# Bare frame for a 10-inch FPV quadcopter

**Who it is for**
- Pilots who build their own long-range first-person-view quadcopters.
- They buy the bare frame and add their own motors, propellers, boards, camera and battery. They want standard parts to fit, and field repairs to be quick.

**Volume**
- 5,000 frames a year.

**Size and mass**
- Without propellers: at most 360 mm wide, 380 mm long and 50 mm high.
- At most 345 g with all fasteners.
- Turns four 254 mm propellers, with at least 35 mm between neighbouring tips. No propeller may reach the body in plan.

**Loads**
- 30 N of thrust and about 0.8 N m of torque from each motor.
- A hard landing puts 50 N downwards on one motor mount.
- A 1.5 kg battery, carried through a 5 g pull-up. The whole aircraft weighs about 2.5 kg.

**What it must take**
- Motors with M3 threads on 16 or 19 mm bolt circles.
- Control boards on a 30.5 mm square (M3), stacked 20 mm high, near the centre of gravity.
- A video transmitter on a 30.5 mm (M3), 25.5 mm or 20 mm (M2) square.
- A camera 20 mm wide, or 19 mm with a 0.5 mm shim on each side, held by M2 side screws. The pilot sets its tilt by hand.

**Use and service**
- Outdoors, in damp and dust, with constant vibration.
- A damaged arm is changed in the field with one hand tool, without stripping the rest of the frame.

The designer's answer:

**1. What the loads ask of the frame**

The long levers are at the motors. The 50 N landing knock is the worst case for an arm; the 30 N of thrust matters more for stiffness. The battery at 5 g presses with 1.5 × 9.81 × 5 = 74 N, which is modest.

**2. Motor spacing: a true X, 420 mm across**

- Tips 35 mm apart need motors 289 mm apart, a diagonal of 409 mm. I take 420 mm: a 297 mm square and 43 mm between tips.
- Spreading the front motors would clear more of the camera's view. Within 360 mm of width they could stand about 332 mm apart, but the front and rear arms would then differ in geometry and load.
- The true X loses some view: the front propellers sweep to 148.5 − 127 = 21.5 mm from the centre line, so a wide lens may see them.

**3. Separate arms, not one large plate**

A frame cut in one piece has no joints, but one broken arm scraps it all. With four separate arms, clamped at the middle, only the broken one is replaced.

**4. Sheet and arm section**

- Arms and plates are solid carbon laminate, with equal plies at 0°, 90° and ±45°. I reckon with 1.6 g/cm³, 45 GPa and 400 MPa in bending. In 7075-T6 aluminium the frame would weigh about 395 g even with pocketed arms, 50 g too much.
- Aluminium would be equally strong in every direction, and its thin tabs and hole edges would dent where laminate can split between plies. That is the price.
- The arm is 14.5 × 7 mm, with a second moment of 414 mm⁴. In 5 mm sheet it would have 151 mm⁴ and bend 2.7 times as far.
- At the outer screw hole, 50 N × 176 mm over 93 mm³ gives 95 MPa, and roughly double at the hole's edge.

**5. The arm root: clamped between plates, located by a filler**

- Each root lies between two 3 mm plates, beside a centre plate cut from the same 7 mm sheet. A thicker filler would keep the clamp off the arms.
- The root is a square wedge that butts on two webs of the centre plate, which sets the 45° angle. Screw holes alone, 3.1 mm for M3, would let it settle askew.
- Two M3 screws stand 12 mm apart. The knock adds 50 × 176 / 12 = 735 N to the inner one; 1.2 N m of tightening gives about 2,000 N of preload.
- At a friction of 0.2, the two clamp faces hold 800 N at each screw, or 9.6 N m in plan, against 0.8 N m of motor torque.
- The preload presses the laminate with about 160 MPa under a nut's flange, and 220 MPa with the knock. The resin may creep there and slacken the screw, which is to be tested.
- Steel press nuts in the middle plate take the screws. Threads cut in laminate would crumble with repeated arm changes, and loose nuts would need a second tool.

**6. Heights: boards below, battery above**

- The inner arm screws stand on the 30.5 mm square, so their nuts also serve the control boards. These four nuts stand 4 mm high: the arm screw ends 1 mm above the plate, and the upper 3 mm take a board screw from above, which may enter by 2 mm. A long arm screw in thin plates ends up to 0.65 mm higher, and if it met the board screw it would not clamp the arm. With 1 mm nuts the arm screws would have to carry the boards, and each arm change would free a corner of the stack.
- Short standoffs of 25 mm leave 21 mm above the tall nuts, for boards and screw heads together. A 20 mm standoff would leave 16 mm, too little for the stack.
- At nose and tail the standoffs start on the bottom plate: 25 + 3 + 7 = 35 mm.
- The top plate is 3 mm thick and mostly 28 mm wide. Even with 74 N at one point on a 107.5 mm span, the 17 mm of width left by the slots sees about 78 MPa. With the battery spread over the span, it bows about 0.7 mm.

**7. Camera bay without brackets**

- Two upright 2.5 mm plates stand 20 mm apart, with tabs in slots of the bottom and top plates.
- They are 0.05 mm taller than the standoffs, so the top plate pinches them and they need no screws. The standoffs' length tolerance may use up that pinch, so rattle is to be tested.
- Three slots a side take the M2 screws at heights 5 mm apart.

**8. Transmitter and wires**

- The tail of the bottom plate has all three board patterns on one centre.
- Motor wires run along the tops of the arms and are tied there. The 16 mm forks in the centre and middle plates leave room for other wires.

**Making**

- All six arm and plate designs are routed from sheet, with the dust drawn off. Punching would split the laminate, above all at the tail, which has hole edges under 1 mm apart in 3 mm sheet. At 5,000 a year, routing also needs no dies.
- The sheet is bought to ±0.1 mm in thickness, but that for the camera plates at 2.4 to 2.5 mm: a tab over 2.53 mm would jam in the round ends of its 2.6 mm slot. A spare arm thinner than the centre plate would cost the clamp some of its force.
- Arms: drilled, profiled and chamfered in one set-up. Without pockets one design fits all four corners, with two of the arms turned over.
- Middle plate: nut holes reamed to 4.2 mm and left sharp for the knurl.
- Camera plates: cut with a 1.5 mm cutter, which enters the 2 mm reliefs at the tabs.
- Cut edges are wiped with thin resin, to keep damp out of the plies.
- Bought: eight standoffs, four press nuts 1 mm high and four 4 mm high, and ISO 7380 M3 screws: eight of 14 mm, four of 20 mm and twelve of 8 mm.

**Assembly**

1. Press the eight nuts into the middle plate, the tall ones into the four inner holes.
2. Put the four 20 mm screws up through the bottom plate. Lower the centre and middle plates over them.
3. Run on the short standoffs, half a turn slack.
4. Push each arm home and drive its two screws from below. Then tighten the 20 mm screws.
5. Fit the long standoffs, stand the camera plates in their slots, and screw down the top plate.

Every screw gets medium threadlocker. To change an arm, take out its two screws with a 2 mm key and draw it outwards. If the new arm is thicker than the centre plate and will not enter, slacken the four 20 mm screws half a turn, and tighten them again last.

**Check against the brief**

- Size: met, 325 × 341 × 44 mm over pads, points and screw heads.
- Mass: met by calculation. About 283 g against 345 g: arms 147 g (92 cm³), plates 102 g (64 cm³), hardware 34 g.
- Laminate: to be tested. Thin tabs, hole edges and nut holes may split, the nuts may turn in their holes, and the clamp may slacken, most of all on a thin arm.
- Propellers: met. 43 mm between tips, and about 7 mm in plan to the nearest body corner, at the tail.
- Thrust and landing: met by calculation, 95 MPa at the weakest arm section and about 190 MPa at a hole's edge, against about 400 MPa.
- Motor torque: met, 0.8 against 9.6 N m.
- Battery at 5 g: met by calculation, about 78 MPa in the top plate and roughly double at a slot's corner, against about 400 MPa.
- Motors and transmitter: met. The motor slots span the 16 and 19 mm circles, and the tail has all three squares.
- Control boards: pattern and place met, on the 30.5 mm square at the frame's middle; height not shown. A 20 mm stack leaves 21 − 20 = 1 mm, and the top plate's bow takes about 0.7 mm of that at 5 g. If 1.65 mm screw heads stand above the 20 mm, it does not fit. Standoffs of 30 and 40 mm, with taller camera plates, would add 5 mm and make the frame 49 mm high; that is to be settled before release. The builder must buy four M3 screws for the control boards, of a length that enters the tall nuts by at most 2 mm.
- Camera width: to be tested. The bay is exactly 20 mm, so a 20 mm camera has only the 0.1 mm play of the tabs to spare.
- Camera tilt: adjustable, but held by friction alone; to be tested.
- Arm change: not fully shown. At the frame it takes two screws and one key, with boards fitted too: their stack stays on its own four screws in the tall nuts. For a thick spare arm, the same key must also slacken the four 20 mm screws. The motor's four screws and its wires move to the new arm as well, so the builder must buy screws with 2 mm sockets and wire ties that open by hand. A nut that turns against the threadlocker would call for a second tool; its knurl would then have to bite deeper.
- Damp, dust and vibration: to be tested. An arm bends about 2.9 mm at 30 N, so with some 140 g moving at its end it rings near 43 Hz. The flight controller's filters must cope with that. In damp, carbon also speeds the corrosion of the aluminium and steel that touch it. The plain steel nuts and blackened screws need a protective coating, which is not chosen yet. Dust finds no moving joint to wear.

The tests of the laminate, and the choices of standoff length and coating, hold up the frame's release.

design.py (build123d, millimetres) builds the pieces and their assembly, and ends with product, the parts list, where each made piece names the folder of its shop programs. Its other words: bodies: what moves as one, the first standing still; joins: how the copies of a body hold; order: each copy with the way it comes from, and how far; carries: the load of its use; yearly: how many are made in a year; spec: the ratings, loads, sizes and flows of such a product; tools: tool points with their payload.

FILE: design.py
"""Bare airframe of a 10-inch long-range quadcopter: four arms in a true X, clamped in a stack of three plates
under a battery deck on eight standoffs. x is right, y is forward, and the frame lies on its lower screw heads."""
from math import acos, asin, atan2, degrees, hypot, radians, sqrt, tan

from build123d import *


SHEET = "carbon fibre laminate"  # equal plies at 0, 90 and +-45 degrees

# Sheet thicknesses
PLATE_T = 3  # bottom, middle and top plates
ARM_T = 7  # arms and centre plate
CAMERA_T = 2.5

# Screws: ISO 7380 M3 button heads, tightened to 1.2 N m in the steel nuts and 0.8 N m in the standoffs
THREAD_D = 3
THREAD_PITCH = 0.5
SCREW_HOLE_D = 3.2
HEAD_D = 5.7
HEAD_H = 1.65
HEAD_RIM = 0.25
HEAD_CROWN_D = 2.6
HEAD_DOME_R = 3.2
KEY_AF = 2
KEY_DEPTH = 1.1
TIP_CHAMFER = 0.35
POST_SCREW_L = 8
ARM_SCREW_L = 14  # two an arm
PRONG_SCREW_L = 20  # through three plates into the short standoffs

# Press nuts: M3, hexagon flange, knurled shank
NUT_AF = 5.5
NUT_CROWN_D, NUT_CHAMFER_ANGLE = 5.2, 30
NUT_FLANGE_H = ARM_SCREW_L - ARM_T - 2 * PLATE_T  # the screw ends flush with it
BOARD_NUT_H = NUT_FLANGE_H + 3  # the four inner nuts also take a board screw from above
NUT_HOLE_D = 4.2  # reamed H7
NUT_KNURL_D, NUT_KNURL_ROOT_D, NUT_KNURL_TEETH = 4.3, 3.9, 18  # only the crests bite
NUT_SHANK_L = 2.5
NUT_PILOT_D, NUT_LEAD = 4.1, 0.5  # the plain end leads the knurl into the hole

# Standoffs: catalogue aluminium ones, waisted, with a knurled collar and an M3 thread at each end
LONG_STANDOFF_L = 35
SHORT_STANDOFF_L = LONG_STANDOFF_L - ARM_T - PLATE_T
COLLAR_D = 5.6
COLLAR_L = 6
NECK_D = 4.6
NECK_TAPER_L = 1
COLLAR_CHAMFER = 0.2
COLLAR_FLUTES, COLLAR_FLUTE_DEPTH = 20, 0.15
TAP_DEPTH = 8.5
TAP_DRILL_D = THREAD_D - THREAD_PITCH
TAP_DRILL_DEPTH = 10
MOUTH_D = 3.6  # countersink that leads the screw in

# Standoff stations, right side
NOSE_X, NOSE_Y = 16.25, 90
POST_X = 12.75
FRONT_Y, REAR_Y, TAIL_Y = 53, -54.5, -112.5

# Board patterns: the standard 30.5 (M3), 25.5 and 20 (M2) squares, with ISO 273 fine clearance holes
STACK_PITCH = 30.5
SMALL_PITCHES, SMALL_HOLE_D = (25.5, 20), 2.2
TAIL_BOARD_Y = -83

# Arm, along its own x from the middle of the frame
MOTOR_DIAGONAL = 420
MOTOR_R = MOTOR_DIAGONAL / 2
ARM_ANGLE = 45
ARM_W = 14.5
INNER_SCREW_R = STACK_PITCH / sqrt(2)
OUTER_SCREW_R = INNER_SCREW_R + 12
PAD_R = 14
PAD_NECKS = (13.7, 16)  # from the motor back to the shank: round side, hook side
PAD_NECK_R = 3
HOOK_TIP = (19.4, 12.1)  # from the motor
HOOK_BACK_R = 42
HOOK_THROAT_R = 8
TIP_R = 0.4
MOTOR_CIRCLES = (16, 19)  # standard M3 motor bolt circles
MOTOR_BORE_D = 6.5

# Arm root: a square wedge that butts on two webs of the centre plate, which clock it; close screw holes keep it there
ROOT_R = 3
ROOT_PLAY = 0.05  # between its flank and the socket's wall
ROOT_HOLE_D = 3.1
ARM_CHAMFER = 0.3  # round one face; it leads the root in between the clamp plates

# Clamp: the lobes and waist that the bottom, centre and middle plates share
BODY_X = 17.5
LOBE_R = ARM_W / 2
LOBE_Y = OUTER_SCREW_R / sqrt(2) + LOBE_R
LOBE_ROOT_R = 4
ARM_EDGE = ARM_W / sqrt(2)  # where an arm's edge crosses x or y
WAIST_R = (BODY_X - ARM_EDGE) / (sqrt(2) - 1)
PRONG_R = BODY_X - POST_X
FORK_X = POST_X - PRONG_R
FORK = [(0, 21.2, 5), (6.4, 24.6, 4), (FORK_X, 35, 20)]  # outlines are lists of corners: (x, y, radius)
WEB_W = 9  # the centre plate's cross between the arm roots
SOCKET_R = 2.5
CROSS_WINDOW_W, CROSS_WINDOW_X, CROSS_WINDOW_Y = 5, 15, 18.5
PRONG_WINDOW_W, PRONG_WINDOW_Y, PRONG_WINDOW_L = 5.5, 38, 22

# Camera plates and their tabs
CAMERA_BAY = 20  # takes a standard 20 mm camera, or a 19 mm micro camera on its two shims
CAMERA_X = (CAMERA_BAY + CAMERA_T) / 2
TAB_L = 6
TAB_PLAY = 0.1  # in all, along and across a slot
TAB_LEAD = 0.4
TAB_RELIEF_D = 2
TAB_SLOT_W = CAMERA_T + TAB_PLAY
TAB_SLOT_L = round(TAB_L + TAB_PLAY + TAB_SLOT_W - sqrt(TAB_SLOT_W**2 - CAMERA_T**2), 1)  # the tab's corners stop on the round ends
LOWER_TABS_Y = (69.7, 93.7)
UPPER_TAB_Y = 84.2
CAMERA_PINCH = 0.05  # taller than the standoffs, so that the nose screws spring the top plate onto it
CAMERA_H = LONG_STANDOFF_L + CAMERA_PINCH
CAMERA_HEEL_Y = LOWER_TABS_Y[0] - TAB_L / 2
CAMERA_BACK_Y = 78.5
CHIN_Y, DECK_FRONT_Y = 100.7, 93.5  # front edges of the bottom and top plates
LUG_GAP = 0.6  # the lug stands clear ahead of the top plate
LUG_Y, LUG_H = DECK_FRONT_Y + LUG_GAP, CAMERA_H + PLATE_T
CAMERA_NOSE = (108.5, 15.5)  # (y, height over the bottom plate)
CAMERA_THROAT = (90.7, 12.3)
LUG_L, CAMERA_HEEL_H, CAMERA_BACK_H = 2.7, 10.3, 32.5
CAMERA_PROFILE = [(CAMERA_HEEL_Y, 0, 0), (CHIN_Y, 0, TIP_R), (*CAMERA_NOSE, 1.5), (LUG_Y + LUG_L, LUG_H, TIP_R), (LUG_Y, LUG_H, TIP_R),
                  (LUG_Y, CAMERA_H, 0), (CAMERA_BACK_Y, CAMERA_H, TIP_R), (CAMERA_BACK_Y, CAMERA_BACK_H, 2), (*CAMERA_THROAT, 2),
                  (CAMERA_HEEL_Y, CAMERA_HEEL_H, 4)]
CAMERA_SLOT_AT = (96.2, 17.3)  # the middle one of three, for the camera's M2 side screws
CAMERA_SLOT_STEP = (-2, 5)
CAMERA_SLOT_L, CAMERA_SLOT_W, CAMERA_SLOT_ANGLE = 6, 2.2, 28

# Bottom plate, right side
NOSE_EAR_X = 20.7
TAIL_X, TAIL_WAIST_X, TAIL_END_Y = 18.3, 13, -115.6
BOTTOM_NOSE = [(0, 104.2, 15), (8, CHIN_Y, 8), (12.5, CHIN_Y, 1), (16, 93.8, 3), (NOSE_EAR_X, NOSE_Y + 0.4, 3), (BODY_X, 86, 3)]
BOTTOM_TAIL = [(BODY_X, -64, 4), (18.8, -68.6, 3), (TAIL_WAIST_X, -74.7, 3), (TAIL_WAIST_X, -91.3, 3), (TAIL_X, -96.6, 3), (TAIL_X, TAIL_END_Y, TIP_R)]
TAIL_NOTCH_R, TAIL_NOTCH_DEPTH = 6, 4.3
WIRE_HOLE_D, WIRE_HOLE_Y = 6, 64.4

# Top plate, right side
DECK_X = 14
DECK_END_Y = -117
FRONT_NOTCH_Y, END_NOTCH_Y = 87.5, -113.4
NOSE_WING_X, FRONT_EAR_X, REAR_EAR_X = 19.7, 17.2, 16.5
EAR_R = 4
DECK = [(7.5, FRONT_NOTCH_Y, 1.8), (8.9, DECK_FRONT_Y, 1.2), (NOSE_WING_X, DECK_FRONT_Y, 1.5), (NOSE_WING_X, 84.7, 3),
        (DECK_X, 76.8, EAR_R), (DECK_X, 66.5, EAR_R), (FRONT_EAR_X, 62.3, EAR_R), (FRONT_EAR_X, 51.3, EAR_R), (DECK_X, 47.5, EAR_R),
        (DECK_X, -47.5, EAR_R), (REAR_EAR_X, -51, EAR_R), (REAR_EAR_X, -56.5, EAR_R), (DECK_X, -61, EAR_R),
        (DECK_X, -108, EAR_R), (REAR_EAR_X, -111, EAR_R), (REAR_EAR_X, DECK_END_Y, EAR_R), (9, DECK_END_Y, EAR_R), (5, END_NOTCH_Y, EAR_R)]
VENT_X0, VENT_X1, VENT_RAKE, VENT_R = 1.5, 7, 2.4, 1.8
# Slot pairs: y of the inner edge's front and rear ends, each with the way that end rakes toward the outside
VENTS = [(47.2, -1, 26.4, -1), (8.4, -1, -12.8, 1), (-30.8, 1, -51.6, 1), (-68, -1, -77.6, -1), (-83.5, -1, -107.2, 1)]
HEART_X, HEART_L, HEART_RAKE = 5, 6, 2.7
HEARTS = [(20.4, 1), (-24.8, -1), (-57.3, 1)]  # y of the point, and the way it points

# Heights of the faces that the pieces sit on
BOTTOM_Z = HEAD_H
ARM_Z = BOTTOM_Z + PLATE_T
MIDDLE_Z = ARM_Z + ARM_T
NUT_Z = MIDDLE_Z + PLATE_T
TOP_Z = ARM_Z + LONG_STANDOFF_L
DECK_Z = TOP_Z + PLATE_T


def pairs(*points):
    """Each point on the right side and on the left."""
    return [(side * x, y) for x, y in points for side in (1, -1)]


def square(pitch, y=0):
    """The four holes of a square pattern on the centre line."""
    return pairs((pitch / 2, y + pitch / 2), (pitch / 2, y - pitch / 2))


END_POSTS = pairs((NOSE_X, NOSE_Y), (POST_X, TAIL_Y))
MIDDLE_POSTS = pairs((POST_X, FRONT_Y), (POST_X, REAR_Y))
ARM_SCREWS = square(STACK_PITCH) + square(OUTER_SCREW_R * sqrt(2))
LOBE = [(BODY_X, LOBE_Y, LOBE_ROOT_R), (LOBE_Y + ARM_EDGE, LOBE_Y, LOBE_R)]


def rearward(corners):
    """The same corners behind the middle, still listed the same way round."""
    return [(x, -y, r) for x, y, r in reversed(corners)]


CLAMP = LOBE + [(ARM_EDGE, 0, WAIST_R)] + rearward(LOBE)


def both_sides(corners):
    """A whole outline from its right half."""
    return corners + [(-x, y, r) for x, y, r in reversed(corners) if x]


def nearest(sketch, x, y):
    """The corner of a sketch that lies nearest to a point."""
    return sketch.vertices().sort_by_distance((x, y, 0))[0]


def rounded(corners):
    """A polygon with a radius of its own at each corner."""
    points = [(x, y) for x, y, _ in corners]
    clockwise = sum(a[0] * b[1] - b[0] * a[1] for a, b in zip(points, points[1:] + points[:1])) < 0
    with BuildSketch(mode=Mode.PRIVATE) as outline:
        Polygon(*(points[::-1] if clockwise else points), align=None)
        for x, y, radius in corners:
            if radius:
                fillet(nearest(outline, x, y), radius)
    return outline.sketch


def forked_outline():
    """Four lobes over the arm roots and a two-pronged fork at each end."""
    front = FORK + [(FORK_X, FRONT_Y, 0), (BODY_X, FRONT_Y, 0)]
    rear = [(BODY_X, REAR_Y, 0), (FORK_X, REAR_Y, 0)] + rearward(FORK)
    body = rounded(both_sides(front + CLAMP + rear))
    with BuildSketch(mode=Mode.PRIVATE) as outline:
        add(body)
        with Locations(*MIDDLE_POSTS):
            Circle(PRONG_R)
    return outline.sketch


def make_arm():
    """The front right and rear left arm; turned over, it is the front left and rear right one."""
    edge = ARM_W / 2
    root_face = WEB_W / 2
    apex = (root_face * sqrt(2), 0)
    shoulder = (apex[0] + edge, edge)
    waist_x = BODY_X + WAIST_R
    flare = Vector(waist_x - sqrt(WAIST_R**2 - root_face**2), root_face).rotate(Axis.Z, -ARM_ANGLE)
    flare_start = (waist_x / sqrt(2), -edge)
    round_neck, hook_neck = (MOTOR_R - PAD_NECKS[0], -edge), (MOTOR_R - PAD_NECKS[1], edge)
    blend_angle = 180 + degrees(atan2(edge, PAD_NECKS[0]) + acos(PAD_R / hypot(edge, PAD_NECKS[0])))
    throat_angle = ARM_ANGLE - degrees(asin((HOOK_TIP[0] - HOOK_TIP[1]) / sqrt(2) / PAD_R))  # the hook's inner edge runs fore and aft
    blend, throat = (Vector(MOTOR_R, 0) + Vector(PAD_R, 0).rotate(Axis.Z, angle) for angle in (blend_angle, throat_angle))
    tip = (MOTOR_R + HOOK_TIP[0], HOOK_TIP[1])
    with BuildPart() as arm:
        with BuildSketch() as plan:
            with BuildLine():
                Polyline(hook_neck, shoulder, apex, flare)  # the root is a wedge between the centre plate's webs
                RadiusArc(flare, flare_start, WAIST_R)
                Polyline(flare_start, round_neck, blend)
                RadiusArc(blend, throat, -PAD_R)
                Line(throat, tip)
                RadiusArc(tip, hook_neck, -HOOK_BACK_R)
            make_face()
            fillet(nearest(plan, throat.X, throat.Y), HOOK_THROAT_R)
            fillet([nearest(plan, *round_neck), nearest(plan, *hook_neck)], PAD_NECK_R)
            fillet([nearest(plan, *apex), nearest(plan, *shoulder)], ROOT_R)
            fillet([nearest(plan, *tip), nearest(plan, flare.X, flare.Y)], TIP_R)
        extrude(amount=ARM_T)
        chamfer(arm.edges().group_by(Axis.Z)[0], ARM_CHAMFER)
        with BuildSketch():
            with Locations((MOTOR_R, 0)):
                Circle(MOTOR_BORE_D / 2)
                with PolarLocations(sum(MOTOR_CIRCLES) / 4, 4, start_angle=ARM_ANGLE):
                    SlotCenterToCenter((MOTOR_CIRCLES[1] - MOTOR_CIRCLES[0]) / 2, SCREW_HOLE_D)
            with Locations((INNER_SCREW_R, 0), (OUTER_SCREW_R, 0)):
                Circle(ROOT_HOLE_D / 2)
        extrude(amount=ARM_T, mode=Mode.SUBTRACT)
    return arm.part


def make_bottom_plate():
    """The keel: lower jaw of the arm clamp, camera floor at the nose, board deck at the tail."""
    outline = rounded(both_sides(BOTTOM_NOSE + CLAMP + BOTTOM_TAIL))  # under the clamp it follows the middle plate
    with BuildPart() as plate:
        extrude(outline, amount=PLATE_T)
        with BuildSketch():
            with Locations((0, TAIL_END_Y + TAIL_NOTCH_DEPTH - TAIL_NOTCH_R)):
                Circle(TAIL_NOTCH_R)
            with Locations((0, WIRE_HOLE_Y)):
                Circle(WIRE_HOLE_D / 2)
            with Locations(*pairs(*[(CAMERA_X, y) for y in LOWER_TABS_Y])):
                SlotOverall(TAB_SLOT_L, TAB_SLOT_W, rotation=90)
        extrude(amount=PLATE_T, mode=Mode.SUBTRACT)
        with Locations(*ARM_SCREWS, *MIDDLE_POSTS, *END_POSTS, *square(STACK_PITCH, TAIL_BOARD_Y)):
            Hole(SCREW_HOLE_D / 2)
        for pitch in SMALL_PITCHES:
            with Locations(*square(pitch, TAIL_BOARD_Y)):
                Hole(SMALL_HOLE_D / 2)
    return plate.part


def make_centre_plate():
    """The filler between the clamp plates, from the same sheet as the arms. Its four sockets set the true X."""
    web, side, far = WEB_W / 2, ARM_EDGE + ROOT_PLAY * sqrt(2), LOBE_Y + ARM_W
    socket = [(web, web, SOCKET_R), (far, web, 0), (far, far + side, 0), (web, web + side, SOCKET_R)]
    sockets = [rounded([(sx * x, sy * y, r) for x, y, r in socket]) for sx, sy in square(2)]
    outline = forked_outline()
    lips = pairs((BODY_X, web), (BODY_X, -web), (LOBE_Y - side, LOBE_Y), (LOBE_Y - side, -LOBE_Y))
    with BuildPart() as plate:
        with BuildSketch() as plan:
            add(outline)
            add(sockets, mode=Mode.SUBTRACT)
            fillet([nearest(plan, x, y) for x, y in lips], TIP_R)
        extrude(amount=ARM_T)
        with BuildSketch():
            SlotOverall(2 * CROSS_WINDOW_X, CROSS_WINDOW_W)
            SlotOverall(2 * CROSS_WINDOW_Y, CROSS_WINDOW_W, rotation=90)
            with Locations(*pairs((POST_X, PRONG_WINDOW_Y), (POST_X, -PRONG_WINDOW_Y))):
                SlotOverall(PRONG_WINDOW_L, PRONG_WINDOW_W, rotation=90)
        extrude(amount=ARM_T, mode=Mode.SUBTRACT)
        with Locations(*MIDDLE_POSTS):
            Hole(SCREW_HOLE_D / 2)
    return plate.part


def make_middle_plate():
    """The upper jaw of the arm clamp, which carries the eight press nuts."""
    outline = forked_outline()
    with BuildPart() as plate:
        extrude(outline, amount=PLATE_T)
        with Locations(*ARM_SCREWS):
            Hole(NUT_HOLE_D / 2)
        with Locations(*MIDDLE_POSTS):
            Hole(SCREW_HOLE_D / 2)
    return plate.part


def vent(side, front, front_way, rear, rear_way):
    """One slot of a pair, with raked ends."""
    corners = [(VENT_X0, front), (VENT_X1, front + front_way * VENT_RAKE), (VENT_X1, rear + rear_way * VENT_RAKE), (VENT_X0, rear)]
    return rounded([(side * x, y, VENT_R) for x, y in corners])


def heart(point, way):
    """A blunt chevron on the centre line."""
    corners = [(0, 0), (HEART_X, HEART_RAKE), (HEART_X, HEART_RAKE + HEART_L), (0, HEART_L)]
    return rounded(both_sides([(x, point - way * back, VENT_R) for x, back in corners]))


def make_top_plate():
    """The battery deck."""
    outline = rounded(both_sides(DECK))
    windows = [vent(side, *row) for row in VENTS for side in (1, -1)] + [heart(*row) for row in HEARTS]
    with BuildPart() as plate:
        extrude(outline, amount=PLATE_T)
        with BuildSketch():
            add(windows)
            with Locations(*pairs((CAMERA_X, UPPER_TAB_Y))):
                SlotOverall(TAB_SLOT_L, TAB_SLOT_W, rotation=90)
        extrude(amount=PLATE_T, mode=Mode.SUBTRACT)
        with Locations(*END_POSTS, *MIDDLE_POSTS):
            Hole(SCREW_HOLE_D / 2)
    return plate.part


def make_camera_plate():
    """A cheek of the camera bay, drawn flat: its x is the frame's y, its y the height over the bottom plate."""
    outline = rounded(CAMERA_PROFILE)
    tabs = [(y, 0, -1) for y in LOWER_TABS_Y] + [(UPPER_TAB_Y, CAMERA_H, 1)]
    reliefs = [(y + end * (TAB_L + TAB_RELIEF_D) / 2, root) for y, root, _ in tabs for end in (1, -1)]
    reliefs.append((LUG_Y - TAB_RELIEF_D / 2, CAMERA_H))
    with BuildPart() as plate:
        with BuildSketch() as profile:
            add(outline)
            with Locations(*[(y, root + way * PLATE_T / 2) for y, root, way in tabs]):
                Rectangle(TAB_L, PLATE_T)
            with Locations(*[spot for spot in reliefs if spot[0] > CAMERA_HEEL_Y]):
                Circle(TAB_RELIEF_D / 2, mode=Mode.SUBTRACT)
            chamfer([nearest(profile, y + end * TAB_L / 2, root + way * PLATE_T) for y, root, way in tabs for end in (1, -1)], TAB_LEAD)
            with Locations(*[Vector(CAMERA_SLOT_AT) + Vector(CAMERA_SLOT_STEP) * k for k in (-1, 0, 1)]):
                SlotOverall(CAMERA_SLOT_L, CAMERA_SLOT_W, rotation=CAMERA_SLOT_ANGLE, mode=Mode.SUBTRACT)
        extrude(amount=CAMERA_T)
    return plate.part


def knurl(crest_d, root_d, teeth):
    """The corners of a straight knurl's section."""
    return [Vector(d / 2, 0).rotate(Axis.Z, k * 180 / teeth) for k, d in enumerate((crest_d, root_d) * teeth)]


def standoff(length):
    """A waisted pillar, the same at both ends."""
    collar, neck, thread, core, mouth = COLLAR_D / 2, NECK_D / 2, THREAD_D / 2, TAP_DRILL_D / 2, MOUTH_D / 2
    end = [(0, TAP_DRILL_DEPTH), (core, TAP_DRILL_DEPTH), (core, TAP_DEPTH), (thread, TAP_DEPTH), (thread, mouth - thread), (mouth, 0),
           (collar - COLLAR_CHAMFER, 0), (collar, COLLAR_CHAMFER), (collar, COLLAR_L), (neck, COLLAR_L + NECK_TAPER_L)]
    with BuildPart() as pillar:
        with BuildSketch(Plane.XZ):
            Polygon(*end, *[(r, length - z) for r, z in reversed(end)], align=None)
        revolve(axis=Axis.Z)
        with BuildSketch():
            Polygon(*knurl(COLLAR_D + COLLAR_FLUTE_DEPTH, COLLAR_D - 2 * COLLAR_FLUTE_DEPTH, COLLAR_FLUTES), align=None)
        extrude(amount=length, mode=Mode.INTERSECT)
    return pillar.part


def make_long_standoff():
    return standoff(LONG_STANDOFF_L)


def make_short_standoff():
    return standoff(SHORT_STANDOFF_L)


def make_press_nut(flange_h=NUT_FLANGE_H):
    """The flange's underside lies at z = 0."""
    crown = NUT_CROWN_D / 2
    skirt = crown + flange_h / tan(radians(NUT_CHAMFER_ANGLE))
    with BuildPart() as nut:
        with BuildSketch():
            RegularPolygon(NUT_AF / 2, 6, major_radius=False)
        extrude(amount=flange_h)
        Cone(skirt, crown, flange_h, align=(Align.CENTER, Align.CENTER, Align.MIN), mode=Mode.INTERSECT)
        with BuildSketch():
            Polygon(*knurl(NUT_KNURL_D, NUT_KNURL_ROOT_D, NUT_KNURL_TEETH), align=None)
        extrude(amount=NUT_LEAD - NUT_SHANK_L)
        Cylinder(NUT_PILOT_D / 2, NUT_SHANK_L, align=(Align.CENTER, Align.CENTER, Align.MAX))
        with Locations((0, 0, flange_h)):
            CounterSinkHole(THREAD_D / 2, MOUTH_D / 2, counter_sink_angle=90)
    return nut.part


def make_screw(length):
    """ISO 7380 button head screw."""
    shank, rim, crown = THREAD_D / 2, (HEAD_D / 2, HEAD_RIM), (HEAD_CROWN_D / 2, HEAD_H)
    with BuildPart() as screw:
        with BuildSketch(Plane.XZ):
            with BuildLine():
                Polyline(crown, (0, HEAD_H), (0, -length), (shank - TIP_CHAMFER, -length), (shank, TIP_CHAMFER - length), (shank, 0), (HEAD_D / 2, 0), rim)
                RadiusArc(rim, crown, -HEAD_DOME_R)
            make_face()
        revolve(axis=Axis.Z)
        with BuildSketch(Plane.XY.offset(HEAD_H)):
            RegularPolygon(KEY_AF / 2, 6, major_radius=False)
        extrude(amount=-KEY_DEPTH, mode=Mode.SUBTRACT)
    return screw.part


if __name__ == "__main__":
    arm, camera_plate = make_arm(), make_camera_plate()
    press_nut, board_nut = make_press_nut(), make_press_nut(BOARD_NUT_H)
    long_standoff, short_standoff = make_long_standoff(), make_short_standoff()
    post_screw, arm_screw, prong_screw = make_screw(POST_SCREW_L), make_screw(ARM_SCREW_L), make_screw(PRONG_SCREW_L)
    over = Rot(180, 0, 0)
    upright = Plane.YZ.location
    assembly = Compound(children=[
        Pos(0, 0, BOTTOM_Z) * make_bottom_plate(),  # Bottom plate-1
        Pos(0, 0, ARM_Z) * make_centre_plate(),  # Centre plate-1
        Pos(0, 0, ARM_Z) * Rot(0, 0, ARM_ANGLE) * arm,  # Arm-1
        Pos(0, 0, MIDDLE_Z) * Rot(0, 0, 180 - ARM_ANGLE) * over * arm,  # Arm-2
        Pos(0, 0, MIDDLE_Z) * Rot(0, 0, -ARM_ANGLE) * over * arm,  # Arm-3
        Pos(0, 0, ARM_Z) * Rot(0, 0, 180 + ARM_ANGLE) * arm,  # Arm-4
        Pos(0, 0, MIDDLE_Z) * make_middle_plate(),  # Middle plate-1
        *[Pos(x, y, NUT_Z) * board_nut for x, y in ARM_SCREWS[:4]],  # Board nut
        *[Pos(x, y, NUT_Z) * press_nut for x, y in ARM_SCREWS[4:]],  # Press nut
        *[Pos(x, y, BOTTOM_Z) * over * arm_screw for x, y in ARM_SCREWS],  # Arm screw
        *[Pos(x, y, NUT_Z) * short_standoff for x, y in MIDDLE_POSTS],  # Short standoff
        *[Pos(x, y, BOTTOM_Z) * over * prong_screw for x, y in MIDDLE_POSTS],  # Prong screw
        *[Pos(x, y, ARM_Z) * long_standoff for x, y in END_POSTS],  # Long standoff
        *[Pos(x, y, BOTTOM_Z) * over * post_screw for x, y in END_POSTS],  # Standoff screw
        *[Pos(side * CAMERA_X - CAMERA_T / 2, 0, ARM_Z) * upright * camera_plate for side in (1, -1)],  # Camera plate
        Pos(0, 0, TOP_Z) * make_top_plate(),  # Top plate-1
        *[Pos(x, y, DECK_Z) * post_screw for x, y in END_POSTS + MIDDLE_POSTS],  # Standoff screw
    ])


def copies(name, count):
    return [f"{name}-{k}" for k in range(1, count + 1)]


def routed(folder):
    return {"folder": folder, "material": SHEET, "finish": "#202023 matt"}


def bought_standoff(length, grams):
    ends = [(0, TAP_DEPTH), (length, length - TAP_DEPTH)]
    return {"bought": f"knurled aluminium standoff M{THREAD_D} x {length}, female both ends", "material": "aluminium 6061-T6",
            "finish": "#17171a anodised", "grams": grams,
            "threads": [{"male": False, "d": THREAD_D, "pitch": THREAD_PITCH, "from": [0, 0, a], "to": [0, 0, b]} for a, b in ends]}


def button_screw(length):
    return {"bought": f"ISO7380 M{THREAD_D}x{length}", "finish": "blackened steel"}


UP, DOWN = [0, 0, 1], [0, 0, -1]
MOTOR_XY = MOTOR_R / sqrt(2)
BATTERY_KG = 1.5  # a large 6S or 8S pack, estimated
THRUST_N = 30  # one motor with a 10-inch propeller at full throttle, estimated
LANDING_N = 50  # on one pad, in a hard landing or under a hand, estimated
PULL_UP_G = 5  # full thrust on an aircraft of 2.5 kg
CORNERS = list(zip(copies("Arm", 4), square(2)))
NUTS = copies("Board nut", 4) + copies("Press nut", 4)


def fit_arm(k):
    """An arm is pushed home in its socket, and gets its two screws before the next one comes."""
    name, (x, y) = CORNERS[k]
    return [{"put": [name], "from": [x, y, 0], "travel": 45}, {"put": copies("Arm screw", 8)[k::4], "from": DOWN, "travel": 20}]


# The frame is sold bare: it has no joint, drive, board or cable of its own.
product = {
    "name": "XL10 10-inch FPV quadcopter frame",
    "yearly": 5000,
    "pieces": {
        "Bottom plate": routed("bottom_plate"),
        "Centre plate": routed("centre_plate"),
        "Arm": routed("arm"),
        "Middle plate": routed("middle_plate"),
        "Camera plate": routed("camera_plate"),
        "Top plate": routed("top_plate"),
        "Long standoff": bought_standoff(LONG_STANDOFF_L, 1.4),
        "Short standoff": bought_standoff(SHORT_STANDOFF_L, 1.0),
        "Press nut": {"bought": "knurled press nut M3 with hexagon flange", "material": "steel", "finish": "steel", "grams": 0.27,
                      "threads": [{"male": False, "d": THREAD_D, "pitch": THREAD_PITCH, "from": [0, 0, NUT_FLANGE_H], "to": [0, 0, -NUT_SHANK_L]}]},
        "Board nut": {"bought": f"knurled press nut M3 with hexagon flange {BOARD_NUT_H} high", "material": "steel", "finish": "steel", "grams": 0.72,
                      "threads": [{"male": False, "d": THREAD_D, "pitch": THREAD_PITCH, "from": [0, 0, BOARD_NUT_H], "to": [0, 0, -NUT_SHANK_L]}]},
        "Arm screw": button_screw(ARM_SCREW_L),
        "Prong screw": button_screw(PRONG_SCREW_L),
        "Standoff screw": button_screw(POST_SCREW_L),
    },
    "bodies": {"frame": ["Bottom plate-1"]},
    # Every screw is also set in medium threadlocker against vibration, and can be undone
    "joins": [[nut, "Middle plate-1", "press"] for nut in NUTS],
    "order": [
        {"put": ["Bottom plate-1"]},
        # The plate is set down on the heads of these four screws, which pilot and clock the next two plates
        {"put": copies("Prong screw", 4), "from": DOWN, "travel": 25},
        {"put": ["Centre plate-1"], "from": UP, "travel": 25},
        {"group": "upper jaw", "steps": [{"put": ["Middle plate-1"]}, {"put": NUTS, "from": UP, "travel": 10}]},
        {"put": ["@upper jaw"], "from": UP, "travel": 20},
        # The standoffs close the four sockets; they stay half a turn slack until the arms are in
        {"put": copies("Short standoff", 4), "from": UP, "travel": 20},
        *[step for k in range(len(CORNERS)) for step in fit_arm(k)],
        {"put": copies("Long standoff", 4), "from": UP, "travel": 40},
        {"put": copies("Standoff screw", 4), "from": DOWN, "travel": 15},
        {"put": copies("Camera plate", 2), "from": UP, "travel": 45},
        {"put": ["Top plate-1"], "from": UP, "travel": 20},
        {"put": copies("Standoff screw", 12)[4:], "from": UP, "travel": 15},
    ],
    "tools": [{"on": "Top plate-1", "at": [0, 0, DECK_Z], "payload_kg": BATTERY_KG}],
    "carries": [{"on": ["Top plate-1"], "newtons": round(BATTERY_KG * 9.81)}],
    "spec": {
        "grams": 345,
        "size": [325, 341, 44],
        "mates": [["Arm-1", f"PCD {MOTOR_CIRCLES[0]}"], ["Arm-1", f"PCD {MOTOR_CIRCLES[1]}"],
                  *[["Bottom plate-1", f"holes {pitch}"] for pitch in (STACK_PITCH, *SMALL_PITCHES)]],
        "loads": [*[{"on": name, "newtons": THRUST_N, "way": UP, "at": [x * MOTOR_XY, y * MOTOR_XY, MIDDLE_Z]} for name, (x, y) in CORNERS],
                  {"on": "Arm-1", "newtons": LANDING_N, "way": DOWN, "at": [MOTOR_XY, MOTOR_XY, MIDDLE_Z]},
                  {"on": "Top plate-1", "newtons": round(BATTERY_KG * 9.81 * PULL_UP_G), "way": DOWN, "at": [0, 0, DECK_Z]}],
    },
}
